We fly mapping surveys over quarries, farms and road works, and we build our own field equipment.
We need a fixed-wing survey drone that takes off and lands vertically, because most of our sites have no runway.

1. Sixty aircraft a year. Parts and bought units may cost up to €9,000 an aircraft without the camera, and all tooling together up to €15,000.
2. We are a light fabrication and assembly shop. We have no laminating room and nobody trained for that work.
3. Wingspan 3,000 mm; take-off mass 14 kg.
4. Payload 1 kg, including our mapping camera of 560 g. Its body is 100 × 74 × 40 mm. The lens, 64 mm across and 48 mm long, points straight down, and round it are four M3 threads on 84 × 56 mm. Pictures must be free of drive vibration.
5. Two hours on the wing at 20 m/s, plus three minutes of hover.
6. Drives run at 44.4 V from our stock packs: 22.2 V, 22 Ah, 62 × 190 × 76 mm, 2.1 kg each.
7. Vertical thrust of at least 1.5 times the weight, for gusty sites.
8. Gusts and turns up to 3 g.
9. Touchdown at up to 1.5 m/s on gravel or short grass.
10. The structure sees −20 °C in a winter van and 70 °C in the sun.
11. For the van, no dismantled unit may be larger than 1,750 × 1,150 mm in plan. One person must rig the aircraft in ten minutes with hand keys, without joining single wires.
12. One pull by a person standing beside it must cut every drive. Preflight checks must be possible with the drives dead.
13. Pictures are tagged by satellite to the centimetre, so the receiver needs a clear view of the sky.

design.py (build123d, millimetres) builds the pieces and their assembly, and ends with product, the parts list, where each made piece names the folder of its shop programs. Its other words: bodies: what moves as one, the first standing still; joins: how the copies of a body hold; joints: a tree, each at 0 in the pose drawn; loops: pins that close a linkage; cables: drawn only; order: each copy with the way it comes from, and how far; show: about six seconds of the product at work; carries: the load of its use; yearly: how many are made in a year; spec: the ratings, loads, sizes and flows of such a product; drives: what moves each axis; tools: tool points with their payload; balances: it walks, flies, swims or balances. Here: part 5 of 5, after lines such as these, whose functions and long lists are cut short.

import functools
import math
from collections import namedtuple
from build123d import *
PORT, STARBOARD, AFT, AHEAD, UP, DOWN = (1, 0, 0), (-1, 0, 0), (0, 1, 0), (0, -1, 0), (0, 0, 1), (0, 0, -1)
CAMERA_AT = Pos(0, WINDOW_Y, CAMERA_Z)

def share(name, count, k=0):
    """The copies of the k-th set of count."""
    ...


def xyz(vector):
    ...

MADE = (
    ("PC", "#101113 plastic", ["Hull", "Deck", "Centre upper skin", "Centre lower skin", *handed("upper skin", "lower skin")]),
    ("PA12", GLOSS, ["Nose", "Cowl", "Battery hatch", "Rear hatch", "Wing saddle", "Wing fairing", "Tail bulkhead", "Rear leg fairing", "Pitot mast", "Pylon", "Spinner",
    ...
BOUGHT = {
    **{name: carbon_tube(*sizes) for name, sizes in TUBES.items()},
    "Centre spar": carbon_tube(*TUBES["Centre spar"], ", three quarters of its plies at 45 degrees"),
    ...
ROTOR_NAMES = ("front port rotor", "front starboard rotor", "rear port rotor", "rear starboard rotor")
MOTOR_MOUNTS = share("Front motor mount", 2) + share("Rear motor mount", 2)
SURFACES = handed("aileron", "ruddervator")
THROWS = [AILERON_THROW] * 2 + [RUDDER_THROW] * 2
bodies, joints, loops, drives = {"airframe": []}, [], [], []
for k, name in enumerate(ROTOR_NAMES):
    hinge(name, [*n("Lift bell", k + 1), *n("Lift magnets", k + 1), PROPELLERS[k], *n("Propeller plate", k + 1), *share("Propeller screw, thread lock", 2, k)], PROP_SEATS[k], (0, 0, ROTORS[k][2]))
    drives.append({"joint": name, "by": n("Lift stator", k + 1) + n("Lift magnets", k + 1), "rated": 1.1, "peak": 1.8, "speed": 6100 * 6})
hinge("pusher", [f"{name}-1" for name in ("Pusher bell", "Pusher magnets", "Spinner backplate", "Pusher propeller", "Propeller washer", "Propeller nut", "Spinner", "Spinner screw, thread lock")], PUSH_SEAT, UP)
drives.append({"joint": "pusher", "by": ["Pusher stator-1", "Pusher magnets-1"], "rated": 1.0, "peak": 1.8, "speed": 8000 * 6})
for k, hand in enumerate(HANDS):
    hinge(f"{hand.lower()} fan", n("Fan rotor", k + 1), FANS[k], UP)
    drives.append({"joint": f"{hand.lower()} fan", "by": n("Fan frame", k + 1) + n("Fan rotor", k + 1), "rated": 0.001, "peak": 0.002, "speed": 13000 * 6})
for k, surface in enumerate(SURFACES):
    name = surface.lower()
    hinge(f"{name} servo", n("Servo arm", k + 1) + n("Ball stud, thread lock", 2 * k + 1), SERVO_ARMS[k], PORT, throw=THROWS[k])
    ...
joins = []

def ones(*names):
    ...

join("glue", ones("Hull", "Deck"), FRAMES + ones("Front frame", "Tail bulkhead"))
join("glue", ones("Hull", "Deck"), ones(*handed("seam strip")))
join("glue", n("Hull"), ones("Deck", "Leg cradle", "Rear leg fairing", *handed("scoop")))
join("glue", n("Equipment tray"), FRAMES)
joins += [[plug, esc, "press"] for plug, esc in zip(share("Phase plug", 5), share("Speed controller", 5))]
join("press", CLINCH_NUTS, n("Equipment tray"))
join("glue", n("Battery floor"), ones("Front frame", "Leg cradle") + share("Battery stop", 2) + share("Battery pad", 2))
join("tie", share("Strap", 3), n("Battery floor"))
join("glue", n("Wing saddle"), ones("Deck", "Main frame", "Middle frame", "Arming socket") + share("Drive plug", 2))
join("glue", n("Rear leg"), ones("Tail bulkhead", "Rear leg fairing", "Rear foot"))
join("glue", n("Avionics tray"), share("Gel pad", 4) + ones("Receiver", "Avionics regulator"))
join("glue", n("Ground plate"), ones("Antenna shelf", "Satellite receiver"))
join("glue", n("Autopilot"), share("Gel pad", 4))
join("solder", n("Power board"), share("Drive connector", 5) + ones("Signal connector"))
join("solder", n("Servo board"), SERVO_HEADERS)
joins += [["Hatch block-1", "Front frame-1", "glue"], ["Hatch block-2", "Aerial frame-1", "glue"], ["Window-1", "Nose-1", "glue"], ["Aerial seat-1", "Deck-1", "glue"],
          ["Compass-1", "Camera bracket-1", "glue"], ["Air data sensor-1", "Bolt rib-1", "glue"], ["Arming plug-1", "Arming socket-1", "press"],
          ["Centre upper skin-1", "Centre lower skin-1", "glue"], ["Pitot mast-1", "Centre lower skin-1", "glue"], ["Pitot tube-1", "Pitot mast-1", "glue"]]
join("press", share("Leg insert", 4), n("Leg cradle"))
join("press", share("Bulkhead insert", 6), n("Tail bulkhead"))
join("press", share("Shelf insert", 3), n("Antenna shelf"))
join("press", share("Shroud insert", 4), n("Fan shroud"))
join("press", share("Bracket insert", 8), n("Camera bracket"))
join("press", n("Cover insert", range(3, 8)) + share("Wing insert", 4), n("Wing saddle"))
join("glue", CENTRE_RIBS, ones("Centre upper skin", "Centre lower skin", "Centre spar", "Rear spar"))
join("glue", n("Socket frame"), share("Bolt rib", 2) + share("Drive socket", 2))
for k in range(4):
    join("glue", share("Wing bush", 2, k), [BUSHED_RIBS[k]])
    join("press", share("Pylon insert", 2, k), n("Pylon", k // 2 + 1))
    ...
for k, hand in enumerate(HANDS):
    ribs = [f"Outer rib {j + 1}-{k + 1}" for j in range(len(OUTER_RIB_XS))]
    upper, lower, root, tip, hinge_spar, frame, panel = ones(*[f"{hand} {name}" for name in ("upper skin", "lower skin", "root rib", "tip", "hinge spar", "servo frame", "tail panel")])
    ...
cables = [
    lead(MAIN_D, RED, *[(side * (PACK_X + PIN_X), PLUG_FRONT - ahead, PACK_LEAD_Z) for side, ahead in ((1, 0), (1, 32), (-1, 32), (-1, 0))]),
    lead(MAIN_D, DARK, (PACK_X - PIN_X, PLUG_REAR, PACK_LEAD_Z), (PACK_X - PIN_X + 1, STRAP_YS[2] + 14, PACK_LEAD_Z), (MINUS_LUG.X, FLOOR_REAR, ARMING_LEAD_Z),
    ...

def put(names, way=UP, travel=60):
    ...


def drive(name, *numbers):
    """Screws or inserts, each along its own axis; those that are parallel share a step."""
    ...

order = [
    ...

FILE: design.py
    put(share("Pack plug", 2)),
    put(ones("Battery hatch", "Rear hatch")), *drive("Hatch screw"), put("Arming plug-1")]


LIFT_THRUST, PUSH_THRUST = 65, 50  # newtons at full power, from each lift rotor and from the pusher


def flight(seconds, rotors, pusher, roll=0, pitch=0):
    controls = {f"{surface.lower()} servo": throw * part for surface, throw, part in zip(SURFACES, THROWS, (roll, roll * -1, pitch, pitch))}
    return {"move": {**dict.fromkeys([*ROTOR_NAMES, "port fan", "starboard fan"], 360 * rotors), "pusher": 360 * pusher, **controls}, "seconds": seconds, "steady": True}


product = {
    "name": "VTOL fixed-wing survey drone",
    "yearly": 60,
    "pieces": {**{name: {"folder": name.lower().replace(" ", "_"), "material": material, "finish": finish} for material, finish, names in MADE for name in names}, **BOUGHT},
    "bodies": bodies, "joins": joins, "joints": joints, "loops": loops, "drives": drives, "cables": cables, "order": order,
    "tools": [{"on": "Camera plate-1", "at": xyz(CAMERA_AT.position), "payload_kg": 1}],  # the camera drawn is 0.56 kg of this
    "balances": True,
    "carries": [{"on": ["Camera plate-1"], "newtons": 10}],
    "show": [flight(1.6, 4, 0), flight(1.4, 7, 3, pitch=0.4), flight(1, 7, 6, 1, 1), flight(1.2, 7, 10, -1, -1), flight(0.8, 9, 12)],
    # the watts are those of hover at the 14 kg asked, and 2600 at 16.1 kg; the hours are flown on the wing, at 20 m/s on 380 W
    "spec": {"grams": 14000, "size": [3000, None, None], "volts": 44.4, "watts": 2080, "run_hours": 2,
             "loads": [{"on": MOTOR_MOUNTS[0], "newtons": LIFT_THRUST, "way": UP}, {"on": "Firewall-1", "newtons": PUSH_THRUST, "way": AHEAD}]}}
